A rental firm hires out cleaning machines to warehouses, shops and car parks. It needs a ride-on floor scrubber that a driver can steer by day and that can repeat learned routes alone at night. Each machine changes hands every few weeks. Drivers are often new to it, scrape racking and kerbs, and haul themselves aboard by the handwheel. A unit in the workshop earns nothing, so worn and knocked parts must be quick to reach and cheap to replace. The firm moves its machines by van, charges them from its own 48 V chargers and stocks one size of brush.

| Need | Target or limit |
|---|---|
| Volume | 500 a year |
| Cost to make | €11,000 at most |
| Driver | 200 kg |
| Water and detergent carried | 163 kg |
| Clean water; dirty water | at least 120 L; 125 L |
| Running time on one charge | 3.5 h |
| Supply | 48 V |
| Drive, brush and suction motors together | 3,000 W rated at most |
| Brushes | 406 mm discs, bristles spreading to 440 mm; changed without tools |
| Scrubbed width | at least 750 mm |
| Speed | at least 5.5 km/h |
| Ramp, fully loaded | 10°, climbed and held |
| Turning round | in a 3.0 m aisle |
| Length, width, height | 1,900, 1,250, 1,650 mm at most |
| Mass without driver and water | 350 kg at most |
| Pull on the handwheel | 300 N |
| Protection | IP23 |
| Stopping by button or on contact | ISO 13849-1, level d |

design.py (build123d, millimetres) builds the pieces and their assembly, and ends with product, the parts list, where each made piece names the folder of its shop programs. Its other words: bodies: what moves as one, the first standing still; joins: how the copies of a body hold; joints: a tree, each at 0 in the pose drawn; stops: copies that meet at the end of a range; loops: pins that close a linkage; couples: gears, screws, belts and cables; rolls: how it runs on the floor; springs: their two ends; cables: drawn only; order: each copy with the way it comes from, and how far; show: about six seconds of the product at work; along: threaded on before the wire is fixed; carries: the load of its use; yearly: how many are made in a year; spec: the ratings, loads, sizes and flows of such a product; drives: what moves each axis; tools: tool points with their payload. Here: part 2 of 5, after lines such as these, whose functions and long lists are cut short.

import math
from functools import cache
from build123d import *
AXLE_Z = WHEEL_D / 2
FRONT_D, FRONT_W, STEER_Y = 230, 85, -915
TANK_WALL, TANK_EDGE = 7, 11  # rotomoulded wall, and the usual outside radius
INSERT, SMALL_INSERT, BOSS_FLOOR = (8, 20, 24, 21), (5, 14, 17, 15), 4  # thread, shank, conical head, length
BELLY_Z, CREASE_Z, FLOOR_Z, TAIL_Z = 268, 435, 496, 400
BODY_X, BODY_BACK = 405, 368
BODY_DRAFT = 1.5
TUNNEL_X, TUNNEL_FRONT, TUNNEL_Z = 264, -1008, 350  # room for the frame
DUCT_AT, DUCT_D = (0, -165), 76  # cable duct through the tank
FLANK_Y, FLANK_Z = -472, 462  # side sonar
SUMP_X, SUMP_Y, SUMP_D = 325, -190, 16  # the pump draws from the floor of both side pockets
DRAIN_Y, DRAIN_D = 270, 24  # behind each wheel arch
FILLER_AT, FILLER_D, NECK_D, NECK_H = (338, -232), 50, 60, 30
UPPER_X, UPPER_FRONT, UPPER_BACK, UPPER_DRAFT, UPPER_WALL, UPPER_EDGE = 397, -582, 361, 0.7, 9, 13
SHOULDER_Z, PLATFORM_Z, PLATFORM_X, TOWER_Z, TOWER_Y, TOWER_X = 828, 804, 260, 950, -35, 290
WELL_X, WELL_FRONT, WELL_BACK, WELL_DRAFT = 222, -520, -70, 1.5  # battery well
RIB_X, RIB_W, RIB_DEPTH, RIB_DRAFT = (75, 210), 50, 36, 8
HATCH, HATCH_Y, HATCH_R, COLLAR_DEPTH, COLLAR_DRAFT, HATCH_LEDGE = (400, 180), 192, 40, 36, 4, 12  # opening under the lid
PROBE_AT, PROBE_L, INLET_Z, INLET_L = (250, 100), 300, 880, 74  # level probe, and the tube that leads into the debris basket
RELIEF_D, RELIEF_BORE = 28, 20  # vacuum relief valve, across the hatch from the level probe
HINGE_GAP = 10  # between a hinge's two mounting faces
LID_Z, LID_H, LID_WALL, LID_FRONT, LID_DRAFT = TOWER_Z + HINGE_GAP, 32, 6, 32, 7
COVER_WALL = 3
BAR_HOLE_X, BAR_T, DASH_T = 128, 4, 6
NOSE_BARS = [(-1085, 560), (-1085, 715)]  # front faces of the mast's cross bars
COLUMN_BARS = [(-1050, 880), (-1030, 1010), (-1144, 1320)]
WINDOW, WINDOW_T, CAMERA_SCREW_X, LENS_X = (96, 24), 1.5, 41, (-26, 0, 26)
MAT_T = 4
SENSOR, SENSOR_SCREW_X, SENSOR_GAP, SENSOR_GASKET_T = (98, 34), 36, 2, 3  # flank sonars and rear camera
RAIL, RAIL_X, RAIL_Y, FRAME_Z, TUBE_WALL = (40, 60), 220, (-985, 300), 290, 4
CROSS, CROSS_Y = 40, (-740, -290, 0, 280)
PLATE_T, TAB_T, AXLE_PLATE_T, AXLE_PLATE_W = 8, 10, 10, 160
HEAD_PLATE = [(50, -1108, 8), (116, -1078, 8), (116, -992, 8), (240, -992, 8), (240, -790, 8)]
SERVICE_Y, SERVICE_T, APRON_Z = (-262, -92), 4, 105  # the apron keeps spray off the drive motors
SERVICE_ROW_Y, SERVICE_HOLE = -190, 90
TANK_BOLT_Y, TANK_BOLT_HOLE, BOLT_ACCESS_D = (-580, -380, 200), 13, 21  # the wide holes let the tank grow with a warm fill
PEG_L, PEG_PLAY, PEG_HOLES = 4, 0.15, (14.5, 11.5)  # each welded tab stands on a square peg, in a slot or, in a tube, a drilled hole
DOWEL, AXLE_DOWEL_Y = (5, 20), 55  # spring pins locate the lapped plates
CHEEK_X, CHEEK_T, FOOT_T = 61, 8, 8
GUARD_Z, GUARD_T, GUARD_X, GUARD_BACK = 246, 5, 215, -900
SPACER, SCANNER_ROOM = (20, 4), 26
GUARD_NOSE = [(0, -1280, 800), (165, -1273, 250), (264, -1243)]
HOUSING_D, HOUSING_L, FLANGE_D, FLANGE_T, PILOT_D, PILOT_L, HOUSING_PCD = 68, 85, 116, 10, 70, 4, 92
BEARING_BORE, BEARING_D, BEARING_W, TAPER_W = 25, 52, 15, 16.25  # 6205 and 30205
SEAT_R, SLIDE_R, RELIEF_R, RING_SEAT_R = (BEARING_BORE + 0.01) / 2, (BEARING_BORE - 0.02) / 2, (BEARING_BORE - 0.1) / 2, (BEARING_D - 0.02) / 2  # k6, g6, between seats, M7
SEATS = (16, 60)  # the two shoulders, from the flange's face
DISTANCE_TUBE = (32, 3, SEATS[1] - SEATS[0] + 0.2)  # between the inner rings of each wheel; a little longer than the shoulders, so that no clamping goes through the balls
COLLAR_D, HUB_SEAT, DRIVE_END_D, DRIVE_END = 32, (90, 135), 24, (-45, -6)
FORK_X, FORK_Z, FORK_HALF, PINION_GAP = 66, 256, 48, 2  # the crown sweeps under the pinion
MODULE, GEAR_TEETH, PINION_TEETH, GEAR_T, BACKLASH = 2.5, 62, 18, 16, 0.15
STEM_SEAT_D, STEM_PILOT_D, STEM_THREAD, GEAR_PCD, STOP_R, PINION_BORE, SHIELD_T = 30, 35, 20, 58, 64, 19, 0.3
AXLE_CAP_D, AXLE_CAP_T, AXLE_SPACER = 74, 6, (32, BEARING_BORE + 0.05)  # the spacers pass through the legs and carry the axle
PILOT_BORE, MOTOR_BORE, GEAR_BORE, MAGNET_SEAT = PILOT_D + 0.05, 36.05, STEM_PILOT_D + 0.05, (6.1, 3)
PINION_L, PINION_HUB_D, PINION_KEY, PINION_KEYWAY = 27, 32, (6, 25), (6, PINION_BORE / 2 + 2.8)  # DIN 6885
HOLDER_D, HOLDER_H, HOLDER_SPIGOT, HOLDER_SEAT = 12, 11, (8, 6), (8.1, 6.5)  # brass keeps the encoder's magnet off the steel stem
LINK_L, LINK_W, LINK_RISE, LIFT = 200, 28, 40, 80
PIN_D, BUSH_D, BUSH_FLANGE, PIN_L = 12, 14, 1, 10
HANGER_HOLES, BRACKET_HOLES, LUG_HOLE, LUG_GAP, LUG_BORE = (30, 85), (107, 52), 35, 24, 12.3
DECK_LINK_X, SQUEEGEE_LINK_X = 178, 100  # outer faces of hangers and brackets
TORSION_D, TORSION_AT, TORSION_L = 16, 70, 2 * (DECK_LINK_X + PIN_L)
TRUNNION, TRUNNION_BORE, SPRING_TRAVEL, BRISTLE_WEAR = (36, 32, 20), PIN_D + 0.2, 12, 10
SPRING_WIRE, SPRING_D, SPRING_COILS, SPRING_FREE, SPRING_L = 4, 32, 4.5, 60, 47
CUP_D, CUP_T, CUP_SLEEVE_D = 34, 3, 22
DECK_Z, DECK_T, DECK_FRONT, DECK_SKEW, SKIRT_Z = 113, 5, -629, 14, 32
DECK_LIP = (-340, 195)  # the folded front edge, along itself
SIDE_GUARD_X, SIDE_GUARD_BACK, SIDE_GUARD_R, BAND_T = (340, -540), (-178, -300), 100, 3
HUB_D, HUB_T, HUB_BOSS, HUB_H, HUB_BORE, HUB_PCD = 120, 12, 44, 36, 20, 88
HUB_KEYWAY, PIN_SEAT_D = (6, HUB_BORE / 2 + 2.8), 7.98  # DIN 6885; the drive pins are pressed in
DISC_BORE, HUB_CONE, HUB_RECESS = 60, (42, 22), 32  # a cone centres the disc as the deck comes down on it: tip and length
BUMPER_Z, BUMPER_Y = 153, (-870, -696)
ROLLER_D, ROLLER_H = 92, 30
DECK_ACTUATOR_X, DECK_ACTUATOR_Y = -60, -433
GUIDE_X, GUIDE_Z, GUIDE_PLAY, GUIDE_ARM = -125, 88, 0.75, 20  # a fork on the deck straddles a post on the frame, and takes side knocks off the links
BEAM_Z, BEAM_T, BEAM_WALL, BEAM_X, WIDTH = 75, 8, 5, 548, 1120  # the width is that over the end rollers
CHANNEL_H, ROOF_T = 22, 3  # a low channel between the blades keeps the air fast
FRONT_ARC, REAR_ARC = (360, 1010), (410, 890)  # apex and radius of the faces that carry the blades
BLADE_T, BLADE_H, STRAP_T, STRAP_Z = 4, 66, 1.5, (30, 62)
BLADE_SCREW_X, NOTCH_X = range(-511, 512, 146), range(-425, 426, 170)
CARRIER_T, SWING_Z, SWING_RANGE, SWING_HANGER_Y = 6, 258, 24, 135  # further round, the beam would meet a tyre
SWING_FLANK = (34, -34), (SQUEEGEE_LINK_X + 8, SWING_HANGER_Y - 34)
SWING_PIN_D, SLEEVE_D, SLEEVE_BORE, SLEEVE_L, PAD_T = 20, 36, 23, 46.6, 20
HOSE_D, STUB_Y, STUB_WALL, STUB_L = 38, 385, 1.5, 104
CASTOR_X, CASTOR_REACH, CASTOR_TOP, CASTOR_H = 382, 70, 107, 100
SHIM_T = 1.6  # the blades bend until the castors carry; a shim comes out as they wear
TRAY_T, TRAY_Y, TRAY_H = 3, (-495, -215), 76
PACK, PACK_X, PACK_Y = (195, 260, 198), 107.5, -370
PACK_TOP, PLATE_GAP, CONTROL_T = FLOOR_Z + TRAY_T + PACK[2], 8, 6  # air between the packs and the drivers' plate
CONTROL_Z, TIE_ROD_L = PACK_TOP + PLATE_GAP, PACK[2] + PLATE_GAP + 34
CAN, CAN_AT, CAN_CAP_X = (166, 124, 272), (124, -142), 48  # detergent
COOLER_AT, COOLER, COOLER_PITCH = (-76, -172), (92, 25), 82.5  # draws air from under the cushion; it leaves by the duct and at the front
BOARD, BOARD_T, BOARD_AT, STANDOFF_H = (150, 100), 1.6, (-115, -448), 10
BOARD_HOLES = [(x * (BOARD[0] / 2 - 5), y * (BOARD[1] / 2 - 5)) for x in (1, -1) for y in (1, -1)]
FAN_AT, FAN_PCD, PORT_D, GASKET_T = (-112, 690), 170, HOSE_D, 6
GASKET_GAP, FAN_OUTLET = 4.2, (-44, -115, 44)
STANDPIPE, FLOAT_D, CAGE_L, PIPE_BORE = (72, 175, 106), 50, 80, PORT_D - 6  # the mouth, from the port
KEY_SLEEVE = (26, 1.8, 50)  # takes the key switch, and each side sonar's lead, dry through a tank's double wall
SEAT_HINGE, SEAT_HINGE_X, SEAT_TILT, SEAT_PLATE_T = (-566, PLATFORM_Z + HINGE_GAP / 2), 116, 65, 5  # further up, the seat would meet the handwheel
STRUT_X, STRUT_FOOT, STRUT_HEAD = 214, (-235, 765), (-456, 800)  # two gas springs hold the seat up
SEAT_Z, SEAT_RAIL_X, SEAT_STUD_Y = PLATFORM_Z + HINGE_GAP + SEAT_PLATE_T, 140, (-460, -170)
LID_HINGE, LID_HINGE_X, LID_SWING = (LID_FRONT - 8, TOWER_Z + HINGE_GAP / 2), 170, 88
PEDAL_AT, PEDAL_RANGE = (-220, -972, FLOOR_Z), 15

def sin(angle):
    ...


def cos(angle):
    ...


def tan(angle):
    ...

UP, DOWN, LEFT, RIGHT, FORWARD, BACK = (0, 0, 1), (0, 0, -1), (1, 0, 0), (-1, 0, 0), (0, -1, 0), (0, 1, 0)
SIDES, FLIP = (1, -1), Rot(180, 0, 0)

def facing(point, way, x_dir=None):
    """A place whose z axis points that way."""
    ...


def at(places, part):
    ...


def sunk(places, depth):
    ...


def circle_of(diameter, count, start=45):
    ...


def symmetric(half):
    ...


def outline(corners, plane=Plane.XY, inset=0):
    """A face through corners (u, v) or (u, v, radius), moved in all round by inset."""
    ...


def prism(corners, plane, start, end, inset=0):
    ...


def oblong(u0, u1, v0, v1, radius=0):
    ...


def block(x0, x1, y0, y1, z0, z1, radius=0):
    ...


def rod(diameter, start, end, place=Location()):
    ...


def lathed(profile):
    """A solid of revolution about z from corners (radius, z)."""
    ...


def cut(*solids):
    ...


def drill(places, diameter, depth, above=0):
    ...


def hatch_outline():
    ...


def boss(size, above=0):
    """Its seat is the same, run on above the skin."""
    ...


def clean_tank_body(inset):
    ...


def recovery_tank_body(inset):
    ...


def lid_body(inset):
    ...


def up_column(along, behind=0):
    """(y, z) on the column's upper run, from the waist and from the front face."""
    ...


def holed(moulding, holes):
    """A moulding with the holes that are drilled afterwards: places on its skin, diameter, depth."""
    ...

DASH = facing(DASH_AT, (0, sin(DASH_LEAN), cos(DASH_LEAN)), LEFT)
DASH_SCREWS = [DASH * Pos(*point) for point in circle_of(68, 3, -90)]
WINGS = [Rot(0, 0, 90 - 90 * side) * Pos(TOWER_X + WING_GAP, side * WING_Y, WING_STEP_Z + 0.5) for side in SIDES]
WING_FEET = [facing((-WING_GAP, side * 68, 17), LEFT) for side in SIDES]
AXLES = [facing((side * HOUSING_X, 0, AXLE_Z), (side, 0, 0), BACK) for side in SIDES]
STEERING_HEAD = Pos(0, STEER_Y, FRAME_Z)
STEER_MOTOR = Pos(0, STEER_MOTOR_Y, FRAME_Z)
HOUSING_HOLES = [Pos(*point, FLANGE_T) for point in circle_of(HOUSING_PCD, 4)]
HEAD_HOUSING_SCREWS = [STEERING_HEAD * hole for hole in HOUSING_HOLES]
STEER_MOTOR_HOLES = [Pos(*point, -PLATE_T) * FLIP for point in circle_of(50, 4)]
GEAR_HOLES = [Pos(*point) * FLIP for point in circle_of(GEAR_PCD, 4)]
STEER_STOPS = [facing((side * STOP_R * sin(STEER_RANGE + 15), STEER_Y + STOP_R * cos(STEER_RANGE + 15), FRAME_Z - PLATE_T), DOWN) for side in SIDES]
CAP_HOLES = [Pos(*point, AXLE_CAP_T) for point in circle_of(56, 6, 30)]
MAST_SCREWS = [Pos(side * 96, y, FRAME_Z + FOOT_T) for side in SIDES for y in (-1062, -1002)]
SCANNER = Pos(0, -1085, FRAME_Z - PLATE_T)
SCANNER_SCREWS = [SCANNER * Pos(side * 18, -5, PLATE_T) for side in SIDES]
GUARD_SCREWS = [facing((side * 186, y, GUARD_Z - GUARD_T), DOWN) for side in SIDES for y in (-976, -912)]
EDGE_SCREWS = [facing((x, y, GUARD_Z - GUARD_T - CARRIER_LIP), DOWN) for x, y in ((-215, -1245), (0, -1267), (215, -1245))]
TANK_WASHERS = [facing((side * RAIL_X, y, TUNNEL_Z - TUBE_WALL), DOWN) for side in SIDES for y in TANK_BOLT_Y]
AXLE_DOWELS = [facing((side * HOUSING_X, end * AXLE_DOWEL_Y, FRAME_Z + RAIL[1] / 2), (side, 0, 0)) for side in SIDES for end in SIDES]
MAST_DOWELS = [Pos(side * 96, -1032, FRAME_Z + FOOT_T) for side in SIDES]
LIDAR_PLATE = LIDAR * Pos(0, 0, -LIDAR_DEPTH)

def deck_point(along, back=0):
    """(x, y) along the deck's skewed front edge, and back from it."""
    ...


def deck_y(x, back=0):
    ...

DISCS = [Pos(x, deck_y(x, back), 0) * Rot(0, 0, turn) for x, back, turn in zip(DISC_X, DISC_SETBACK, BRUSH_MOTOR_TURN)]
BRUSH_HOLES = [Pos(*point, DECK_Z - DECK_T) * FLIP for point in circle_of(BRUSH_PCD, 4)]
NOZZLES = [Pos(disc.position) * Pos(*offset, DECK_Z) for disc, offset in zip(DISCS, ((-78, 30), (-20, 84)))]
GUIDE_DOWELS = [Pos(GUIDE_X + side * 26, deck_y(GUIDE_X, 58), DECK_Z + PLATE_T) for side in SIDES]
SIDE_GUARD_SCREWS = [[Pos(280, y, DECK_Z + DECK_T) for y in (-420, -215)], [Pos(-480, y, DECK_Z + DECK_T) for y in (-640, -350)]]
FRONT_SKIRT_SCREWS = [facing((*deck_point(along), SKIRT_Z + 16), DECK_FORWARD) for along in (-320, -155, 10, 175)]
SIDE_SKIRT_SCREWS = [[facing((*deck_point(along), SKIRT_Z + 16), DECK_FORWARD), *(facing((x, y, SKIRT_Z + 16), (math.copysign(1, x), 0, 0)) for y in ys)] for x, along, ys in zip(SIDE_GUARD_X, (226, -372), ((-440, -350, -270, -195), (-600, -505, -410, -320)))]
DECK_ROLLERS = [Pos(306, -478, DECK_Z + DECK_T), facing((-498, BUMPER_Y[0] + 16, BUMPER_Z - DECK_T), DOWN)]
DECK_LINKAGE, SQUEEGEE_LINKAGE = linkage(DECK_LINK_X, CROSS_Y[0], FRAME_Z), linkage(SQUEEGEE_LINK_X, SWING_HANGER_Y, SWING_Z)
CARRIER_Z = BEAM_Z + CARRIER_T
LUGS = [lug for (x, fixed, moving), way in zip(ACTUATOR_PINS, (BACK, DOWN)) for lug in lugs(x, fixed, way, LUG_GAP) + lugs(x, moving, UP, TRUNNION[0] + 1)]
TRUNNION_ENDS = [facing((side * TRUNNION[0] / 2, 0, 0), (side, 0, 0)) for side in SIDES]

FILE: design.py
FLANK_LEAN = math.degrees(math.atan2(SWING_FLANK[1][0] - SWING_FLANK[0][0], SWING_FLANK[1][1] - SWING_FLANK[0][1]))
SWING_STOP_X = (SWING_FLANK[0][0] * cos(FLANK_LEAN) - SWING_FLANK[0][1] * sin(FLANK_LEAN) + SPACER[0] / 2) / cos(FLANK_LEAN + SWING_RANGE)
SWING_STOPS = [facing((side * SWING_STOP_X, 0, FRAME_Z), DOWN) for side in SIDES]


def on_arc(arc, x, out=0):
    """(x, y) on one of the squeegee's arcs, or so far behind it, along the radius through x."""
    apex, radius = arc
    return x * (1 + out / radius), apex - radius + math.sqrt(radius ** 2 - x ** 2) * (1 + out / radius)


def beam_middle(x):
    return x, (on_arc(FRONT_ARC, x)[1] + on_arc(REAR_ARC, x)[1]) / 2


def blade_screws(arc, way):
    return [facing((*on_arc(arc, x, way * (BLADE_T + STRAP_T)), sum(STRAP_Z) / 2), (way * x, way * math.sqrt(arc[1] ** 2 - x ** 2), 0)) for x in BLADE_SCREW_X]


BLADE_SCREWS = [blade_screws(FRONT_ARC, -1), blade_screws(REAR_ARC, 1)]
BEAM_KNOBS = [Pos(*beam_middle(side * 140), CARRIER_Z) for side in SIDES]
CASTOR_ARMS = [Pos(*beam_middle(side * CASTOR_X), BEAM_Z) * Rot(0, 0, -side * 12) for side in SIDES]
CASTORS = [Pos((arm * Pos(0, CASTOR_REACH, CASTOR_TOP - BEAM_Z)).position) for arm in CASTOR_ARMS]
SHIMS, CASTOR_FORKS = [castor * Pos(0, 0, -k * SHIM_T) for castor in CASTORS for k in (1, 2)], sunk(CASTORS, 2 * SHIM_T)
KNOBS = BEAM_KNOBS + sunk(CASTOR_ARMS + CASTORS, -BEAM_WALL)
BEAM_ROLLERS = [Pos(*beam_middle(side * (WIDTH - ROLLER_D) / 2), BEAM_Z) for side in SIDES]
ROLLERS = DECK_ROLLERS + BEAM_ROLLERS


def well_wall(way, across, z):
    """A place on a wall of the battery well; its z axis points that way, into the well."""
    lean, normal = (z - FLOOR_Z) * tan(WELL_DRAFT), Vector(way) * cos(WELL_DRAFT) + Vector(UP) * sin(WELL_DRAFT)
    point = (-way[0] * (WELL_X + lean), across, z) if way[0] else (across, (WELL_FRONT if way[1] > 0 else WELL_BACK) - way[1] * lean, z)
    return facing(point, normal, BACK if way[0] else LEFT)


def upper_skin(z):
    """How far the recovery tank's draft has drawn its skin in at height z."""
    return (z - TAIL_Z + 20) * tan(UPPER_DRAFT) - 1


def rear_wall(x, z):
    return facing((x, UPPER_BACK - upper_skin(z), z), (0, cos(UPPER_DRAFT), sin(UPPER_DRAFT)), LEFT)


TRAY_FLOOR = [Pos(x, y, FLOOR_Z) for x, y in ((150, -228), (-150, -228), (0, PACK_Y))]
TIE_RODS = [Pos(0, PACK_Y + side * 100, FLOOR_Z) for side in SIDES]
PACK_HOLES = [Pos(x * 84, y * 60, PACK[2]) for x in SIDES for y in SIDES]  # the packs' tapped lifting points
PACKS = [Pos(side * PACK_X, PACK_Y, FLOOR_Z + TRAY_T) for side in SIDES]
PACK_SPACERS = [PACKS[0] * hole for hole in PACK_HOLES[2:]] + [PACKS[1] * hole for hole in PACK_HOLES[:2]]
PACK_SCREWS = sunk(PACK_SPACERS, -PLATE_GAP - CONTROL_T)
TRAY_SIDES = [well_wall(way, y, FLOOR_Z + 48) for way in (LEFT, RIGHT) for y in (-470, -240)]
FAN = well_wall(FORWARD, *FAN_AT)
FAN_EARS = [Pos(*point) for point in circle_of(FAN_PCD, 3, 90)]
KEY_SWITCH = facing((0, UPPER_FRONT + 7, 772), FORWARD, LEFT)
LAND_X = sum(RIB_X) / 2  # between two flutes
SUCTION_PORT, DRAIN_PORT, DRAIN_CLIP, REAR_CAMERA = rear_wall(0, INLET_Z), rear_wall(-LAND_X, 448) * Rot(0, 0, 135), rear_wall(-270, 860), rear_wall(-LAND_X, 860) * Rot(0, 0, 90)
FLANKS = [facing((side * (BODY_X - (FLANK_Z - BELLY_Z + 20) * tan(BODY_DRAFT)), FLANK_Y, FLANK_Z), (side * cos(BODY_DRAFT), 0, sin(BODY_DRAFT)), BACK) for side in SIDES]
LEVEL_PROBE = Pos(*PROBE_AT, TOWER_Z) * Rot(0, 0, 90)
RELIEF_VALVE = Pos(-PROBE_AT[0], PROBE_AT[1], TOWER_Z)
SKIN_SENSORS = [*FLANKS, LEVEL_PROBE, REAR_CAMERA]
SKIN_INSERTS = [place * Pos(side * SENSOR_SCREW_X, 0) for place in SKIN_SENSORS for side in SIDES]
DRAIN_BOSSES = [facing((side * SUMP_X, DRAIN_Y, BELLY_Z), DOWN) for side in SIDES]
WATER_OUTLETS, HOSE_DROP = [facing((side * SUMP_X, SUMP_Y, BELLY_Z), DOWN, (-side, 0, 0)) for side in SIDES], 13
TAIL_JUNCTION = facing((0, 330, TUNNEL_Z), DOWN, LEFT)
JUNCTION_EARS = [Pos(side * 61, 0) for side in SIDES]
JUNCTION_SOCKETS, PLUG_L = [facing((x * 55, y * 13, 17), (x, 0, 0)) for x in SIDES for y in SIDES], 36
FLOAT_CAGE = FAN * Pos(0, 0, -UPPER_WALL) * FLIP * Rot(0, 0, 180)
PIPE_MOUTH = facing(STANDPIPE, FORWARD)
FLOAT_TRAVEL = CAGE_L - 3 - FLOAT_D / 2 - math.sqrt(FLOAT_D ** 2 - PIPE_BORE ** 2) / 2
ELBOW = (32, 60)  # from the wall, and along it
CUFFS = [*(port * facing((0, ELBOW[1], ELBOW[0]), BACK, LEFT) for port in (SUCTION_PORT, DRAIN_PORT)), FAN * facing(FAN_OUTLET, FORWARD, LEFT), Pos(0, STUB_Y, CHANNEL_H + STUB_L)]
PEDAL_HOLES = [Pos(PEDAL_AT) * Pos(x, y) for x, y in ((-32, 80), (32, 80))]
SEAT_HINGES = [Pos(side * SEAT_HINGE_X, *SEAT_HINGE) for side in SIDES]
LID_HINGES = [Pos(side * LID_HINGE_X, *LID_HINGE) for side in SIDES]
LEAF_T = 3
# Length of a leaf, and its two screws across and from the pin. The lid's leaves are long, as they carry its friction
SEAT_LEAVES, LID_LEAVES = ((26, 12, 14), (36, 38, 26)), ((48, 12, 24), (56, 46, 32))


def leaf_screws(hinges, leaf, z):
    return [hinge * Pos(-side * leaf[1], leaf[2], z) for hinge in hinges for side in SIDES]


FIXED_LEAF_SCREWS = leaf_screws(SEAT_HINGES, SEAT_LEAVES[0], LEAF_T - HINGE_GAP / 2) + leaf_screws(LID_HINGES, LID_LEAVES[0], LEAF_T - HINGE_GAP / 2)
SEAT_LEAF_HOLES, LID_INSERTS = ([place * FLIP for place in leaf_screws(hinges, leaves[1], HINGE_GAP / 2)] for hinges, leaves in ((SEAT_HINGES, SEAT_LEAVES), (LID_HINGES, LID_LEAVES)))
HINGE_PINS = [facing((side * (SEAT_HINGE_X - 48), *SEAT_HINGE), (-side, 0, 0)) for side in SIDES]
SEAT_STUDS = [facing((side * SEAT_RAIL_X, y, SEAT_Z - SEAT_PLATE_T), DOWN) for side in SIDES for y in SEAT_STUD_Y]
STRUT_WALL_X, STRUT_SINK = WELL_X + (STRUT_FOOT[1] - 5 - FLOOR_Z) * tan(WELL_DRAFT), 0.5  # the bosses lie level in the drafted wall
STRUT_INSERTS = [facing((side * (STRUT_WALL_X + STRUT_SINK), *STRUT_FOOT), (-side, 0, 0)) for side in SIDES]
STRUT_TABS = [facing((side * (STRUT_X - PIN_L / 2 - TAB_T), STRUT_HEAD[0], SEAT_Z - SEAT_PLATE_T), (side, 0, 0), DOWN) for side in SIDES]
STRUTS = [facing((side * STRUT_X, *STRUT_FOOT), Vector(0, *STRUT_HEAD) - Vector(0, *STRUT_FOOT), (side, 0, 0)) for side in SIDES]
STRUT_L = math.dist(STRUT_FOOT, STRUT_HEAD)
STRUT_STROKE = round(((Vector(STRUT_HEAD) - Vector(SEAT_HINGE)).rotate(Axis.Z, SEAT_TILT) + Vector(SEAT_HINGE) - Vector(STRUT_FOOT)).length - STRUT_L, 1)
SEAT_BUFFERS = [Pos(side * 185, -26, PLATFORM_Z) for side in SIDES]
COOLING_FAN = facing((*COOLER_AT, SEAT_Z - SEAT_PLATE_T), DOWN, LEFT)
COOLER_HOLES = [Pos(x * COOLER_PITCH / 2, y * COOLER_PITCH / 2, COOLER[1]) for x in SIDES for y in SIDES]
MOUNT_Z, DETERGENT_CAN = CONTROL_Z + CONTROL_T, Pos(*CAN_AT, FLOOR_Z)
HUNG = facing((0, SERVICE_ROW_Y, FRAME_Z - SERVICE_T), DOWN, FORWARD)  # pumps and valve are changed from below; cock and filter are reached from the right
# Bought boxes with an ear at each end: length, width, height, place
UNITS = {"Traction driver": (150, 100, 45, Pos(120, -445, MOUNT_Z)), "Brush driver": (150, 100, 45, Pos(120, -300, MOUNT_Z)),
         "Converter": (100, 54, 30, Pos(-145, -360, MOUNT_Z)), "Contactor": (48, 48, 46, Pos(-170, -290, MOUNT_Z)), "Fuse box": (56, 44, 30, Pos(-72, -296, MOUNT_Z)),
         "Branch fuses": (100, 34, 30, Pos(120, -372.5, MOUNT_Z)), "Safety controller": (76, 56, 40, Pos(-25, -366, MOUNT_Z)),
         "Water pump": (100, 56, 56, HUNG * Pos(0, 74)), "Detergent pump": (50, 40, 40, HUNG * Pos(0, -146)), "Water valve": (50, 36, 50, HUNG * Pos(0, -80)),
         "Water filter": (80, 44, 62, HUNG * Pos(0, 142)), "Water cock": (40, 28, 62, HUNG * Pos(0, 202)), "Level sensor": (40, 28, 62, HUNG * Pos(0, -202))}
ON_PLATE = 7  # so many of them stand on the control plate
DETERGENT_FEED, SERVICE_GROMMET = UNITS["Detergent pump"][3], Pos(*DUCT_AT, FRAME_Z)
EDGE_LEAD, SEAT_LEAD = Pos(-100, -960, FRAME_Z), Pos(-40, -505, SEAT_Z)
UNIT_SCREWS = [place * Pos(side * (length / 2 + 6), 0, 4) for length, _, _, place in UNITS.values() for side in SIDES]
STANDOFFS = [Pos(*BOARD_AT, MOUNT_Z) * Pos(hole) for hole in BOARD_HOLES]

# Bosses and drilled holes of the rotomoulded pieces: places on the skin
WING_INSERTS = [wing * foot for wing in WINGS for foot in WING_FEET]
CLEAN_INSERTS = sunk(TANK_WASHERS, TUBE_WALL) + TRAY_FLOOR + TIE_RODS + PEDAL_HOLES
CLEAN_SMALL_INSERTS = SKIN_INSERTS[:4] + [TAIL_JUNCTION * ear for ear in JUNCTION_EARS]
RECOVERY_INSERTS = TRAY_SIDES + [FAN * ear for ear in FAN_EARS] + STRUT_INSERTS
RECOVERY_SMALL_INSERTS = sunk(FIXED_LEAF_SCREWS, LEAF_T) + [DRAIN_CLIP] + SEAT_BUFFERS + WING_INSERTS + SKIN_INSERTS[4:]
HOLE_DEPTH = UPPER_WALL + 3
CLEAN_TANK_HOLES = [([Pos(*FILLER_AT, FLOOR_Z)], FILLER_D, HOLE_DEPTH), (WATER_OUTLETS, SUMP_D, HOLE_DEPTH), (DRAIN_BOSSES, DRAIN_D, HOLE_DEPTH), (FLANKS, KEY_SLEEVE[0], KEY_SLEEVE[2] + 1)]
RECOVERY_TANK_HOLES = [([FAN, SUCTION_PORT, DRAIN_PORT], PORT_D, HOLE_DEPTH), ([LEVEL_PROBE], 12, HOLE_DEPTH), ([RELIEF_VALVE], RELIEF_D, HOLE_DEPTH), ([KEY_SWITCH], KEY_SLEEVE[0], KEY_SLEEVE[2] + 1)]


def make_clean_tank():
    with BuildPart() as tank:
        add(clean_tank_body(0))
        cut(clean_tank_body(TANK_WALL))
        cut(*at(CLEAN_INSERTS, boss(INSERT, 1)), *at(CLEAN_SMALL_INSERTS, boss(SMALL_INSERT, 1)))
    return holed(tank.part, CLEAN_TANK_HOLES)


def make_recovery_tank():
    with BuildPart() as tank:
        add(recovery_tank_body(0))
        cut(recovery_tank_body(UPPER_WALL))
        cut(prism(hatch_outline(), Plane.XY, TOWER_Z - COLLAR_DEPTH - HOLE_DEPTH, TOWER_Z, HATCH_LEDGE))
        cut(*at(RECOVERY_INSERTS, boss(INSERT, 1)), *at(RECOVERY_SMALL_INSERTS, boss(SMALL_INSERT, 1)))
    return holed(tank.part, RECOVERY_TANK_HOLES)


def make_tank_lid():
    with BuildPart() as lid:
        add(lid_body(0))
        cut(lid_body(LID_WALL))
        cut(*at(LID_INSERTS, boss(SMALL_INSERT, 1)))
    return lid.part


def make_fan_gasket():
    with BuildPart() as gasket:
        with BuildSketch():
            Circle(60)
            Circle(PORT_D / 2 + 6, mode=Mode.SUBTRACT)
        extrude(amount=GASKET_T)
    return gasket.part


def make_sensor_gasket():
    with BuildPart() as gasket:
        with BuildSketch():
            SlotOverall(SENSOR[0] - 2, SENSOR[1] - 2)
            Circle(7, mode=Mode.SUBTRACT)
            with Locations(*((side * SENSOR_SCREW_X, 0) for side in SIDES)):
                Circle(4.5, mode=Mode.SUBTRACT)
        extrude(amount=SENSOR_GASKET_T)
    return gasket.part


def make_floor_mat():
    round_cowl = [(66, -852, 30), (163, -1026, 20), (163, -1096, 6)]
    with BuildPart() as mat:
        add(prism(symmetric([*round_cowl, (380, -1066, 185), (380, UPPER_FRONT - 4, 10)]), Plane.XY, FLOOR_Z, FLOOR_Z + MAT_T))
        cut(Pos(PEDAL_AT) * prism(oblong(-46, 46, -52, 94, 3), Plane.XY, 0, MAT_T))
    return mat.part


def make_camera_window():
    with BuildPart() as window:
        with BuildSketch():
            SlotOverall(*WINDOW)
            with Locations(*((side * CAMERA_SCREW_X, 0) for side in SIDES)):
                Circle(1.7, mode=Mode.SUBTRACT)
        extrude(amount=WINDOW_T)
    return window.part


# Steel work

def folded(line, thickness, radius):
    """The section of a bent sheet whose one face follows the line; the metal lies to its left. radius is that of the inside."""
    points, near, far = [Vector(p) for p in line], [], []
    for k, point in enumerate(points):
        a = (point - points[k - 1] if k else points[1] - point).normalized()
        b = (points[k + 1] - point).normalized() if k < len(points) - 1 else a
        other = point + Vector(-a.Y - b.Y, a.X + b.X) * (thickness / (1 + a.dot(b)))
        radii = (radius + thickness, radius)[::1 if a.cross(b).Z > 0 else -1] if 0 < k < len(points) - 1 else ()
        near.append((point.X, point.Y, *radii[:1]))
        far.append((other.X, other.Y, *radii[1:]))
    return near + far[::-1]


def box_tube(width, height, length):
    with BuildPart() as tube:
        with BuildSketch(Plane.YZ):
            RectangleRounded(width, height, 2 * TUBE_WALL)
            RectangleRounded(width - 2 * TUBE_WALL, height - 2 * TUBE_WALL, TUBE_WALL, mode=Mode.SUBTRACT)
        extrude(amount=length)
    return tube.part


def round_tube(diameter, wall, length):
    with BuildPart() as tube:
        with BuildSketch():
            Circle(diameter / 2)
            Circle(diameter / 2 - wall, mode=Mode.SUBTRACT)
        extrude(amount=length)
    return tube.part


RAIL_HOLES = [Pos(y - RAIL_Y[0], 0, RAIL[1] / 2) for y in TANK_BOLT_Y]
RAIL_DOWELS = [facing((end * AXLE_DOWEL_Y - RAIL_Y[0], RAIL[0] / 2, 0), BACK) for end in SIDES]
CROSS_START = RAIL[0] / 2 - RAIL_X
HANGER_SEATS = [facing((side * (DECK_LINK_X - TAB_T / 2) - CROSS_START, 0, -CROSS / 2), DOWN) for side in SIDES]
LUG_SEATS = [facing((DECK_ACTUATOR_X + side * (LUG_GAP + PLATE_T) / 2 - CROSS_START, CROSS / 2, 0), BACK) for side in SIDES]


def make_frame_rail():
    with BuildPart() as rail:
        add(box_tube(*RAIL, RAIL_Y[1] - RAIL_Y[0]))
        drill(RAIL_HOLES, TANK_BOLT_HOLE, TUBE_WALL)
        drill(RAIL_DOWELS, DOWEL[0], RAIL[0])
        drill([FLIP * hole for hole in RAIL_HOLES], BOLT_ACCESS_D, TUBE_WALL)  # the screws' heads and washers pass these, and clamp the top wall alone
    return rail.part


def make_cross_tube():
    """The front one takes the pegs of hangers and lugs; in the others those holes are drains."""
    with BuildPart() as tube:
        add(box_tube(CROSS, CROSS, -2 * CROSS_START))
        drill(HANGER_SEATS, PEG_HOLES[0], TUBE_WALL)
        drill(LUG_SEATS, PEG_HOLES[1], TUBE_WALL)
    return tube.part


def make_guide_post():
    return box_tube(CROSS, CROSS, FRAME_Z - GUIDE_Z)


def make_head_plate():
    with BuildPart() as plate:
        add(prism(symmetric(HEAD_PLATE), Plane.XY, FRAME_Z - PLATE_T, FRAME_Z))
        drill([STEERING_HEAD], PILOT_BORE, PLATE_T)
        drill([STEER_MOTOR], MOTOR_BORE, PLATE_T)
        drill([STEER_MOTOR * hole for hole in STEER_MOTOR_HOLES], 5.5, PLATE_T)
        drill(SCANNER_SCREWS, 4.5, PLATE_T)
        drill(MAST_DOWELS, *DOWEL)
        drill([SCANNER * Pos(0, -8, PLATE_T), EDGE_LEAD], 12, PLATE_T)
        drill(HEAD_HOUSING_SCREWS + MAST_SCREWS + GUARD_SCREWS + STEER_STOPS, 8, 60)
    return plate.part


def make_axle_plate():
    """Its x runs along the machine and its z along the axle."""
    with BuildPart() as plate:
        add(prism(symmetric([(AXLE_PLATE_W / 2, -68, 50), (AXLE_PLATE_W / 2, FRAME_Z + 45 - AXLE_Z, 8)]), Plane.XY, -AXLE_PLATE_T, 0))
        drill([Location()], PILOT_BORE, AXLE_PLATE_T)
        drill(HOUSING_HOLES, 9, 30)
        drill([AXLES[0].inverse() * dowel for dowel in AXLE_DOWELS[:2]], *DOWEL)
    return plate.part


def make_service_plate():
    with BuildPart() as plate:
        add(prism(folded([(SERVICE_Y[1], APRON_Z), (SERVICE_Y[1], FRAME_Z), (SERVICE_Y[0], FRAME_Z)], SERVICE_T, SERVICE_T), Plane.YZ, -RAIL_X - 10, RAIL_X + 10))
        drill(UNIT_SCREWS[2 * ON_PLATE:], 4, 10)
        drill([DETERGENT_FEED], 14, SERVICE_T)
        drill([SERVICE_GROMMET], SERVICE_HOLE, SERVICE_T)
    return plate.part


def pin_plate(width, holes, diameter, thickness):
    """A tab that stands on its end at x = 0."""
    with BuildPart() as tab:
        with BuildSketch():
            with Locations((max(holes) / 2, 0)):
                Rectangle(max(holes), width)
            Rectangle(2 * PEG_L, thickness)
            with Locations((max(holes), 0)):
                Circle(width / 2)
            with Locations(*((x, 0) for x in holes)):
                Circle(diameter / 2, mode=Mode.SUBTRACT)
        extrude(amount=thickness)
    return tab.part


def peg_slots(tabs, thickness):
    half = thickness / 2 + PEG_PLAY
    cut(*(tab * block(-PLATE_T, 0, -half, half, -PEG_PLAY, thickness + PEG_PLAY) for tab in tabs))


def make_link_hanger():
    return pin_plate(40, HANGER_HOLES, 10, TAB_T)


def make_link_bracket():
    return pin_plate(36, BRACKET_HOLES, 10, TAB_T)


def make_actuator_lug():
    return pin_plate(34, [LUG_HOLE], LUG_BORE, PLATE_T)


def make_strut_tab():
    return pin_plate(28, [SEAT_Z - SEAT_PLATE_T - STRUT_HEAD[1]], 10, TAB_T)


def make_trunnion():
    with BuildPart() as trunnion:
        Box(*TRUNNION)
        Hole(TRUNNION_BORE / 2)
        drill(TRUNNION_ENDS, 10, TRUNNION[0] / 2)  # M10
    return trunnion.part


def make_deck_spring():
    return round_tube(SPRING_D, SPRING_WIRE, SPRING_L)


def make_key_sleeve():
    return round_tube(*KEY_SLEEVE)


def make_lift_link():
    with BuildPart() as link:
        with BuildSketch():
            with Locations((LINK_L / 2, 0)):
                SlotCenterToCenter(LINK_L, LINK_W)
            with Locations((0, 0), (LINK_L, 0)):
                Circle(BUSH_D / 2, mode=Mode.SUBTRACT)
        extrude(amount=PLATE_T)
    return link.part


def make_lift_arm():
    with BuildPart() as arm:
        add(make_lift_link())
        drill([Pos(TORSION_AT, 0, PLATE_T)], TORSION_D, PLATE_T)
    return arm.part


def make_torsion_bar():
    with BuildPart() as bar:
        with BuildSketch():
            Circle(TORSION_D / 2)
        extrude(amount=TORSION_L)
    return bar.part


def make_mast_foot():
    with BuildPart() as foot:
        add(prism(symmetric([(112, -1078, 8), (112, -986, 8), (38, -986, 4), (38, -1054, 30)]), Plane.XY, FRAME_Z, FRAME_Z + FOOT_T))
        drill(MAST_SCREWS, 9, FOOT_T)
        drill(MAST_DOWELS, *DOWEL)
    return foot.part


def make_mast_cheek():
    """Drawn in the side view: x is the machine's y, y its height."""
    under_lidar = [(LIDAR_PLATE * Pos(0, along, -BAR_T)).position for along in (-32, 26)]
    under_dash = [(DASH * Pos(0, along, -COVER_WALL - DASH_T)).position for along in (-75, -15)]
    steps = [(y + BAR_T, z + dz) for y, z in COLUMN_BARS for dz in (-18, 18)]
    front = [(-1072, FRAME_Z + FOOT_T), (NOSE_BARS[0][0] + BAR_T, 520), (NOSE_BARS[1][0] + BAR_T, 745), (-1066, 800), *steps[:4], (-1038, 1112), (-1092, 1180), *steps[4:], (-1168, 1362)]
    back = [(-1171, 1402), up_column(396, 34), up_column(190, 36), (-1020, 1150), *((p.Y, p.Z) for p in under_dash), (-900, 1100), (-928, 985), (-986, 800), (-992, FRAME_Z + FOOT_T)]
    with BuildPart() as cheek:
        add(prism([*front, *((p.Y, p.Z) for p in under_lidar), *back], Plane.XY, 0, CHEEK_T))
        cut(prism([(-1010, 1130, 10), (-925, 1112, 10), (-985, 930, 10), (-998, 1030, 60)], Plane.XY, 0, CHEEK_T))
    return cheek.part


def make_mast_bar():
    with BuildPart() as bar:
        with BuildSketch():
            RectangleRounded(2 * BAR_HOLE_X + 20, 26, 6)
            with Locations(*((side * BAR_HOLE_X, 0) for side in SIDES)):
                Circle(2.75, mode=Mode.SUBTRACT)
            with Locations((40, 0), (-40, 0)):  # M4, for the computer
                Circle(2, mode=Mode.SUBTRACT)
        extrude(amount=BAR_T)
    return bar.part


def make_dash_plate():
    with BuildPart() as plate:
        add(prism(symmetric([(CHEEK_X + CHEEK_T + 2, -80, 5), (CHEEK_X + CHEEK_T + 2, 26, 16)]), Plane.XY, -COVER_WALL - DASH_T, -COVER_WALL))
        cut(prism(oblong(-25, 25, -25, 40, 20), Plane.XY, -10, 0))
        drill([DASH.inverse() * screw for screw in DASH_SCREWS], 5, 12)
    return plate.part


def make_lidar_plate():
    with BuildPart() as plate:
        with BuildSketch(Plane.XY.offset(-BAR_T)):
            RectangleRounded(2 * (CHEEK_X + CHEEK_T + 4), 64, 6)
            Circle(8, mode=Mode.SUBTRACT)
            with Locations((42, 0), (-42, 0)):
                Circle(2, mode=Mode.SUBTRACT)
        extrude(amount=BAR_T)
    return plate.part


def make_guard_plate():
    ear, flat = -1214, GUARD_X - 2 * GUARD_T - 4
    with BuildPart() as guard:
        add(prism(folded([(GUARD_X, GUARD_Z - 32), (GUARD_X, GUARD_Z), (-GUARD_X, GUARD_Z), (-GUARD_X, GUARD_Z - 32)], GUARD_T, GUARD_T), Plane.XZ, -GUARD_BACK, -ear - 10))
        add(prism(symmetric([*GUARD_NOSE, (GUARD_NOSE[-1][0], ear, 6), (flat, ear), (flat, ear + 20)]), Plane.XY, GUARD_Z - GUARD_T, GUARD_Z))
        notch = [(SCANNER_ROOM, SCANNER.position.Y - SCANNER_ROOM, SCANNER_ROOM - 1), (SCANNER_ROOM, -1045, 10)]  # the plate springs clear of the floor scanner
        cut(prism(symmetric([*notch, (146, -1045, 40), (146, -800)]), Plane.XY, 200, 300))  # the fork turns here
        drill(GUARD_SCREWS, 9, GUARD_T)
        drill(EDGE_SCREWS, 5, 20)
    return guard.part


def make_guard_spacer():
    return round_tube(*SPACER, FRAME_Z - PLATE_T - GUARD_Z)


def make_battery_tray():
    """Each side rises to an ear for a gas spring."""
    (front, back), low, top = TRAY_Y, FLOOR_Z + TRAY_H, STRUT_FOOT[1] + 20
    lean = (top + 5 - FLOOR_Z) * tan(WELL_DRAFT)
    with BuildPart() as tray:
        add(prism(folded([(-WELL_X - lean, top + 5), (-WELL_X, FLOOR_Z), (WELL_X, FLOOR_Z), (WELL_X + lean, top + 5)], TRAY_T, TRAY_T), Plane.XZ, -back, -front))
        cut(prism([(front - 1, low), (back - 130, low, 20), (back - 40, top, 12), (back + 1, top), (back + 1, top + 10), (front - 1, top + 10)], Plane.YZ, -300, 300))
        drill(STRUT_INSERTS, 8.2, 1, TRAY_T + 1)
        drill(TRAY_FLOOR + TIE_RODS + TRAY_SIDES, 9, 1, TRAY_T + 1)
    return tray.part


def make_control_plate():
    """A window at the rear holds the detergent can."""
    front, back, (x, y), (wide, long) = PACK_Y - 136, PACK_Y + 126, CAN_AT, (size / 2 + 1 for size in CAN[:2])
    with BuildPart() as plate:
        add(prism([(-214, front, 12), (x + wide + 10, front, 12), (x + wide + 10, y + long + 9, 24), (x - wide - 10, y + long + 9, 24), (x - wide - 10, back, 6), (-214, back, 12)], Plane.XY, CONTROL_Z, MOUNT_Z))
        cut(prism(oblong(x - wide, x + wide, y - long, y + long, 14), Plane.XY, CONTROL_Z, MOUNT_Z))
        drill(TIE_RODS, 9, 0, 300)
        drill(PACK_SCREWS, 9, CONTROL_T)
        drill(UNIT_SCREWS[:2 * ON_PLATE], 4, 10)
        drill(STANDOFFS, 3, CONTROL_T)
    return plate.part


def make_seat_plate():
    with BuildPart() as plate:
        add(prism(oblong(8 - PLATFORM_X, PLATFORM_X - 8, SEAT_HINGE[0] + 8, -12, 24), Plane.XY, SEAT_Z - SEAT_PLATE_T, SEAT_Z))
        drill([*SEAT_STUDS, SEAT_LEAD], 9, SEAT_PLATE_T)
        drill(SEAT_LEAF_HOLES, 5, SEAT_PLATE_T)
        drill([COOLING_FAN * hole for hole in COOLER_HOLES], 4, COOLER[1] + SEAT_PLATE_T)
        for y in range(-36, 37, 12):  # the cooling fan's grille
            half = round(math.sqrt((COOLER[0] / 2 - 1) ** 2 - y ** 2))
            cut(COOLING_FAN * prism(oblong(-half, half, y - 3.5, y + 3.5, 3), Plane.XY, -SEAT_PLATE_T, 0))
        peg_slots(STRUT_TABS, TAB_T)
    return plate.part


# Turned pieces: half sections (radius, z)

def chamfered(profile, size=0.5):
    """Breaks the corners that are marked with a third value."""
    corners = []
    for k, corner in enumerate(profile):
        here = Vector(corner[:2])
        beside = (profile[k - 1], profile[(k + 1) % len(profile)])
        corners += [tuple(here + (Vector(p[:2]) - here).normalized() * size * corner[2])[:2] for p in beside] if len(corner) > 2 else [corner]
    return corners


HOUSING_OUTSIDE = [(PILOT_D / 2, -PILOT_L, 1), (PILOT_D / 2, 0), (FLANGE_D / 2, 0, 1), (FLANGE_D / 2, FLANGE_T, 1), (HOUSING_D / 2, FLANGE_T), (HOUSING_D / 2, HOUSING_L, 2)]
HOUSING_PROFILE = chamfered([*HOUSING_OUTSIDE, (RING_SEAT_R, HOUSING_L, 2), (RING_SEAT_R, SEATS[1]), (23, SEATS[1]), (23, SEATS[0]), (RING_SEAT_R, SEATS[0]), (RING_SEAT_R, -PILOT_L, 2)])

COLLAR_Z, CLIP_Z, CLIP_T = SEATS[1] + BEARING_W, SEATS[1] - DISTANCE_TUBE[2] - BEARING_W, 1.2
AXLE_RELIEF = (RELIEF_R, SEATS[0] + 2, SEATS[1] - 2)
CLIP_GROOVE = (23.9, CLIP_Z - 1.5, CLIP_Z)  # DIN 471
STUB_AXLE_PROFILE = chamfered([(0, DRIVE_END[0]), (DRIVE_END_D / 2 - 0.01, DRIVE_END[0], 2), (DRIVE_END_D / 2 - 0.01, DRIVE_END[1]), (SEAT_R, DRIVE_END[1] + 2), (SEAT_R, COLLAR_Z), (COLLAR_D / 2, COLLAR_Z, 2), (COLLAR_D / 2, HUB_SEAT[0], 2),
                               (SLIDE_R, HUB_SEAT[0]), (SLIDE_R, HUB_SEAT[1] - 1, 2), (0, HUB_SEAT[1] - 1)])
AXLE_KEYS = [(8, 32, -26, DRIVE_END_D / 2 - 4), (8, 32, 112, BEARING_BORE / 2 - 4)]  # DIN 6885 A: width, length, middle, floor of the keyway
CONE_Z = FRAME_Z - FORK_Z + PLATE_T + SEATS[0] - TAPER_W  # on the stem, the lower bearing's back
NUT_Z = CONE_Z + 2 * TAPER_W + SEATS[1] - SEATS[0]
STEM_L = NUT_Z + 12
STEM_RELIEF = (17.7, NUT_Z - 1, NUT_Z + 2)
STEM_PROFILE = chamfered([(0, -5), (STEM_SEAT_D / 2, -5, 2), (STEM_SEAT_D / 2, PLATE_T), (STEM_PILOT_D / 2, PLATE_T), (STEM_PILOT_D / 2, CONE_Z - SHIELD_T, 1), (SEAT_R, CONE_Z - SHIELD_T), (SEAT_R, CONE_Z + TAPER_W),
                          (SLIDE_R, CONE_Z + TAPER_W + 1), (SLIDE_R, STEM_RELIEF[1], 1), (STEM_THREAD / 2, STEM_RELIEF[1]), (STEM_THREAD / 2, STEM_L, 2), (0, STEM_L)])
HOLDER_PROFILE = chamfered([(0, -HOLDER_SPIGOT[1]), (HOLDER_SPIGOT[0] / 2, -HOLDER_SPIGOT[1], 1), (HOLDER_SPIGOT[0] / 2, 0), (HOLDER_D / 2, 0), (HOLDER_D / 2, HOLDER_H, 1), (0, HOLDER_H)])
FRONT_AXLE_L = 2 * FORK_X - 2  # shorter than the fork, so that the caps clamp spacers, inner rings and distance tube
SPACER_L = FORK_X - DISTANCE_TUBE[2] / 2 - BEARING_W
SPACER_PROFILE = chamfered([(AXLE_SPACER[1] / 2, 0, 1), (AXLE_SPACER[0] / 2, 0, 1), (AXLE_SPACER[0] / 2, SPACER_L, 1), (AXLE_SPACER[1] / 2, SPACER_L, 1)])
FRONT_AXLE_PROFILE = chamfered([(0, -FRONT_AXLE_L / 2), (SLIDE_R, -FRONT_AXLE_L / 2, 2), (SLIDE_R, FRONT_AXLE_L / 2, 2), (0, FRONT_AXLE_L / 2)])
AXLE_CAP_PROFILE = chamfered([(5.5, 0), (AXLE_CAP_D / 2, 0, 1), (AXLE_CAP_D / 2, AXLE_CAP_T, 2), (19, AXLE_CAP_T), (19, AXLE_CAP_T + 4, 2), (5.5, AXLE_CAP_T + 4)])
SLEEVE_PROFILE = chamfered([(SLEEVE_BORE / 2, 0, 1), (SLEEVE_D / 2, 0, 2), (SLEEVE_D / 2, SLEEVE_L, 2), (SLEEVE_BORE / 2, SLEEVE_L, 1)])
CUP_L = CUP_T + SPRING_L - SPRING_TRAVEL  # its sleeve is the stop
CUP_PROFILE = chamfered([(TRUNNION_BORE / 2, 0), (CUP_D / 2, 0, 1), (CUP_D / 2, CUP_T, 1), (CUP_SLEEVE_D / 2, CUP_T), (CUP_SLEEVE_D / 2, CUP_L, 2), (TRUNNION_BORE / 2, CUP_L)])
HUB_PROFILE = chamfered([(HUB_BORE / 2 + 0.01, 0, 1), (HUB_RECESS / 2, 0), (HUB_RECESS / 2, -HUB_CONE[1], 1), (HUB_CONE[0] / 2, -HUB_CONE[1]), (DISC_BORE / 2 - 0.2, -4), (DISC_BORE / 2 - 0.2, 0),
                         (HUB_D / 2, 0, 2), (HUB_D / 2, HUB_T, 2), (HUB_BOSS / 2, HUB_T), (HUB_BOSS / 2, HUB_H, 2), (HUB_BORE / 2 + 0.01, HUB_H, 1)])
HUB_MAGNETS, HUB_PINS = ([Pos(*point) * FLIP for point in circle_of(HUB_PCD, 3, start)] for start in (30, 90))
MAGNET, TAP_DEPTH = (20, 5), 24


def keyway(width, length, middle, floor):
    ends = [Edge.make_three_point_arc(*((floor, side * y, middle + side * z) for y, z in ((-width / 2, (length - width) / 2), (0, length / 2), (width / 2, (length - width) / 2)))) for side in SIDES]
    return Solid.extrude(Face(Wire([*ends, Edge.make_line(ends[0] @ 1, ends[1] @ 0), Edge.make_line(ends[1] @ 1, ends[0] @ 0)])), (10, 0, 0))


def keyseat(width, top, length):
    return block(0, top, -width / 2, width / 2, 0, length)


def groove(diameter, start, end):
    return lathed(oblong(diameter / 2, diameter / 2 + 5, start, end))


def tapped(places, diameter, pitch, depth):
    """Blind threads, with the tap drill's hole beyond them."""
    core, end = diameter - pitch, depth + 3 * pitch
    cut(*(place * lathed([(0, 0), (diameter / 2, 0), (diameter / 2, -depth), (core / 2, -depth), (core / 2, -end), (0, -end - core / 2 / tan(70))]) for place in places))


def make_bearing_housing():
    with BuildPart() as housing:
        add(lathed(HOUSING_PROFILE))
        drill(HOUSING_HOLES, 9, FLANGE_T)
    return housing.part


def make_stub_axle():
    with BuildPart() as axle:
        add(lathed(STUB_AXLE_PROFILE))
        cut(groove(*CLIP_GROOVE), groove(2 * AXLE_RELIEF[0], *AXLE_RELIEF[1:]), *(keyway(*key) for key in AXLE_KEYS))
        tapped([Pos(0, 0, HUB_SEAT[1] - 1)], 10, 1.5, TAP_DEPTH)
    return axle.part


def make_fork_stem():
    with BuildPart() as stem:
        add(lathed(STEM_PROFILE))
        cut(groove(*STEM_RELIEF))
        drill([Pos(0, 0, STEM_L)], *HOLDER_SEAT)
    return stem.part


def make_magnet_holder():
    with BuildPart() as holder:
        add(lathed(HOLDER_PROFILE))
        drill([Pos(0, 0, HOLDER_H)], *MAGNET_SEAT)
    return holder.part


def make_front_axle():
    with BuildPart() as axle:
        add(lathed(FRONT_AXLE_PROFILE))
        tapped([Pos(0, 0, FRONT_AXLE_L / 2), FLIP * Pos(0, 0, FRONT_AXLE_L / 2)], 10, 1.5, TAP_DEPTH)
    return axle.part


def make_axle_spacer():
    with BuildPart() as spacer:
        add(lathed(SPACER_PROFILE))
    return spacer.part


def make_distance_tube():
    return round_tube(*DISTANCE_TUBE)


def make_inlet_tube():
    return round_tube(PORT_D, (PORT_D - PIPE_BORE) / 2, INLET_L)


def make_axle_cap():
    with BuildPart() as cap:
        add(lathed(AXLE_CAP_PROFILE))
        drill(CAP_HOLES, 4.5, AXLE_CAP_T)
    return cap.part


def make_spring_cup():
    with BuildPart() as cup:
        add(lathed(CUP_PROFILE))
    return cup.part


def make_fork_crown():
    with BuildPart() as crown:
        with BuildSketch():
            RectangleRounded(2 * FORK_X + 6, 2 * FORK_HALF + 4, 5)
            Circle((STEM_SEAT_D + 0.3) / 2, mode=Mode.SUBTRACT)
        extrude(amount=PLATE_T)
        drill(GEAR_HOLES, 9, PLATE_T)
    return crown.part


def make_fork_leg():
    """Its origin is the axle's centre on the outer face; y points up."""
    top = FORK_Z - PLATE_T - FRONT_D / 2
    with BuildPart() as leg:
        add(prism(symmetric([(40, -41, 37), (FORK_HALF, top - 42), (FORK_HALF, top)]), Plane.XY, -PLATE_T, 0))
        drill([Location()], AXLE_SPACER[0] + 0.2, PLATE_T)
        drill(CAP_HOLES, 4, PLATE_T + AXLE_CAP_T)
    return leg.part


def gear_outline(teeth):
    """Involute teeth of 20 degrees, the first of them on +x."""
    pitch = MODULE * teeth / 2
    base, root, tip = pitch * cos(20), pitch - 1.25 * MODULE, pitch + MODULE
    involute = lambda r: math.tan(math.acos(min(base / r, 1))) - math.acos(min(base / r, 1))
    half = lambda r: (math.pi * MODULE / 2 - BACKLASH) / (2 * pitch) + involute(pitch) - involute(r)
    start, edges = max(base, root), []
    for k in range(teeth):
        at = lambda r, side, k=k: Vector(r, 0).rotate(Axis.Z, 360 * k / teeth + side * math.degrees(half(r)))
        for side in (-1, 1):
            edges.append(Edge.make_three_point_arc(at(start, side), at((start + tip) / 2, side), at(tip, side)))
            edges += [Edge.make_line(at(root, side), at(start, side))] if start > root else []
        edges += [Edge.make_three_point_arc(at(tip, -1), at(tip, 0), at(tip, 1)), Edge.make_line(at(root, 1), at(root, -1, k + 1))]
    return Face(Wire(edges))


def lead_in_bore(diameter, length):
    return lathed([(0, 0), (diameter / 2 + 0.3, 0), (diameter / 2, 0.3), (diameter / 2, length), (0, length)])


def make_steering_gear():
    with BuildPart() as gear:
        extrude(gear_outline(GEAR_TEETH), GEAR_T, dir=UP)
        cut(lead_in_bore(GEAR_BORE, GEAR_T))
        drill([*GEAR_HOLES, Pos(0, STOP_R) * FLIP], 8, GEAR_T)
    return gear.part


def make_steering_pinion():
    with BuildPart() as pinion:
        extrude(gear_outline(PINION_TEETH), GEAR_T, dir=UP)
        add(rod(PINION_HUB_D, GEAR_T, PINION_L))
        cut(lead_in_bore(PINION_BORE + 0.02, PINION_L))
        cut(keyseat(*PINION_KEYWAY, PINION_L))
    return pinion.part


def make_disc_hub():
    with BuildPart() as hub:
        add(lathed(HUB_PROFILE))
        cut(keyseat(*HUB_KEYWAY, HUB_H))
        drill(HUB_MAGNETS, MAGNET[0] + 0.1, MAGNET[1])
        drill(HUB_PINS, PIN_SEAT_D, HUB_T)
    return hub.part


# Brush deck

def make_deck_plate():
    bend, across = 2 * DECK_T, Plane((*deck_point(0), 0), x_dir=(-sin(DECK_SKEW), cos(DECK_SKEW), 0), z_dir=(cos(DECK_SKEW), sin(DECK_SKEW), 0))
    plan = [(296, deck_y(296, 16), 60), (296, -180, 20), (215, -122, 40), (10, -122, 40), (-200, -245, 60), (-420, -245, 40), (-496, -310, 20), (-496, deck_y(-496, 16), 70)]
    with BuildPart() as deck:
        add(prism(folded([(bend + 20, DECK_Z), (0, DECK_Z), (0, SKIRT_Z)], DECK_T, DECK_T), across, *DECK_LIP))
        add(prism(plan, Plane.XY, DECK_Z - DECK_T, DECK_Z))
        drill([disc * Pos(0, 0, DECK_Z) for disc in DISCS], 50.4, DECK_T)
        drill([disc * hole for disc in DISCS for hole in BRUSH_HOLES], 9, DECK_T)
        drill(NOZZLES, 12, DECK_T)
        drill(SIDE_GUARD_SCREWS[0] + SIDE_GUARD_SCREWS[1], 9, 2 * DECK_T)
        cut(Pos(DECK_ACTUATOR_X, DECK_ACTUATOR_Y) * prism(oblong(-18, 18, 6, 98, 12), Plane.XY, 0, DECK_Z))  # the lower spring dips in here
        drill(FRONT_SKIRT_SCREWS, 5.5, DECK_T)
        drill(GUIDE_DOWELS, *DOWEL)
        peg_slots(DECK_LINKAGE["brackets"], TAB_T)
        peg_slots(LUGS[2:4], PLATE_T)
    return deck.part


def make_guide_fork():
    slot, tips = CROSS / 2 + GUIDE_PLAY, CROSS_Y[0] - CROSS / 2 - 4
    with BuildPart() as fork:
        add(Pos(GUIDE_X, 0) * prism(symmetric([(slot + GUIDE_ARM, tips, 6), (slot + GUIDE_ARM, deck_y(GUIDE_X, 80), 6)]), Plane.XY, DECK_Z, DECK_Z + PLATE_T))
        cut(Pos(GUIDE_X, 0) * prism(oblong(-slot, slot, tips - 10, CROSS_Y[0] + CROSS / 2 + 10, 5), Plane.XY, DECK_Z, DECK_Z + PLATE_T))
        drill(GUIDE_DOWELS, *DOWEL)
    return fork.part


def guard_line(k, inset=0):
    """The outer face of a side guard, in the sense that puts the deck on its left."""
    x = SIDE_GUARD_X[k] - (inset, -inset)[k]
    return [deck_point((DECK_LIP[1] + 14, DECK_LIP[0] - 14)[k], inset), (x, deck_y(x, inset)), (x, SIDE_GUARD_BACK[k])][::(1, -1)[k]]


def guard_band(k):
    with BuildPart() as band:
        add(prism(folded(guard_line(k), BAND_T, SIDE_GUARD_R - BAND_T), Plane.XY, SKIRT_Z, DECK_Z))
        drill(SIDE_SKIRT_SCREWS[k], 5.5, BAND_T)
    return band.part


def guard_top(k):
    front, corner, back = guard_line(k)[::(1, -1)[k]]
    inner = (262, -456)[k]
    with BuildPart() as top:
        add(prism([front, (*corner, SIDE_GUARD_R), back, (inner, back[1], 10), (inner, front[1] + 60, 20), (front[0], front[1] + 45, 10)], Plane.XY, DECK_Z, DECK_Z + DECK_T))
        drill(SIDE_GUARD_SCREWS[k], 9, DECK_T)
        if k == 0:
            drill(DECK_ROLLERS[:1], 8.2, DECK_T)
    return top.part


def make_left_guard_band():
    return guard_band(0)


def make_right_guard_band():
    return guard_band(1)


def make_left_guard_top():
    return guard_top(0)


def make_right_guard_top():
    return guard_top(1)


def make_corner_bumper():
    front, back = BUMPER_Y
    with BuildPart() as bumper:
        add(prism(folded([(back, DECK_Z + DECK_T), (back, BUMPER_Z), (front, BUMPER_Z), (front, 62)], DECK_T, DECK_T), Plane.YZ, -448, -240))
        add(prism([(-440, front + 14), (-460, front + 14), (-474, front - 4, 10), (-522, front - 4, 20), (-538, back - 14, 20), (-440, back - 14)], Plane.XY, BUMPER_Z - DECK_T, BUMPER_Z))
        drill(DECK_ROLLERS[1:], 8.2, DECK_T)
    return bumper.part


# Squeegee

def make_swing_pad():
    with BuildPart() as pad:
        with BuildSketch():
            RectangleRounded(70, 36, 10)
            Circle(8, mode=Mode.SUBTRACT)
        extrude(amount=PAD_T)
    return pad.part


def make_swing_sleeve():
    with BuildPart() as sleeve:
        add(lathed(SLEEVE_PROFILE))
    return sleeve.part


def make_swing_arm():
    with BuildPart() as arm:
        add(prism(symmetric([(*SWING_FLANK[0], 25), (*SWING_FLANK[1], 20), (SWING_FLANK[1][0], SWING_HANGER_Y + 28, 8)]), Plane.XY, SWING_Z, SWING_Z + PLATE_T))
        drill([Pos(0, 0, SWING_Z + PLATE_T)], SLEEVE_D + 0.3, PLATE_T)
        peg_slots(SQUEEGEE_LINKAGE["hangers"], TAB_T)
        peg_slots(LUGS[4:6], PLATE_T)
    return arm.part


def make_squeegee_carrier():
    with BuildPart() as carrier:
        add(prism(symmetric([(112, 302, 10), (162, 350, 10), (162, 394, 10), (34, 400, 6), (30, 356, 16)]), Plane.XY, BEAM_Z, CARRIER_Z))
        cut(*(knob * prism(oblong(-4.5, 4.5, -4.5, 40, 4.4), Plane.XY, -CARRIER_T, 0) for knob in BEAM_KNOBS))  # open slots let the beam break away
        peg_slots(SQUEEGEE_LINKAGE["brackets"], TAB_T)
        peg_slots(LUGS[6:], PLATE_T)
    return carrier.part


def arc_band(arc, start, end, z0, z1):
    """A strip along one of the squeegee's arcs, from start to end behind it."""
    half = math.degrees(math.asin(BEAM_X / arc[1]))
    return Pos(0, arc[0] - arc[1]) * Rot(0, 0, 90 - half) * Solid.revolve(outline(oblong(arc[1] + start, arc[1] + end, z0, z1), Plane.XZ), 2 * half, Axis.Z)


def beam_strip(k, start, end, heights, hole):
    """k is 0 at the front and 1 at the rear; start and end count outward from the beam's face."""
    way = (-1, 1)[k]
    with BuildPart() as strip:
        add(arc_band((FRONT_ARC, REAR_ARC)[k], way * start, way * end, *heights))
        drill(BLADE_SCREWS[k], hole, 12, 1)
    return strip.part


def make_beam_front():
    return beam_strip(0, -BEAM_WALL, 0, (CHANNEL_H + ROOF_T, BEAM_Z - BEAM_T), 5)


def make_beam_rear():
    return beam_strip(1, -BEAM_WALL, 0, (CHANNEL_H + ROOF_T, BEAM_Z - BEAM_T), 5)


def make_front_blade():
    with BuildPart() as blade:
        add(beam_strip(0, 0, BLADE_T, (0, BLADE_H), 6))
        for x in NOTCH_X:  # these let the water in
            cut(facing((*on_arc(FRONT_ARC, x), 0), (x, math.sqrt(FRONT_ARC[1] ** 2 - x ** 2), 0), UP) * block(-1, 14, -4, 4, -8, 4))
    return blade.part


def make_rear_blade():
    return beam_strip(1, 0, BLADE_T, (0, BLADE_H), 6)


def make_front_strap():
    return beam_strip(0, BLADE_T, BLADE_T + STRAP_T, STRAP_Z, 5.5)


def make_rear_strap():
    return beam_strip(1, BLADE_T, BLADE_T + STRAP_T, STRAP_Z, 5.5)
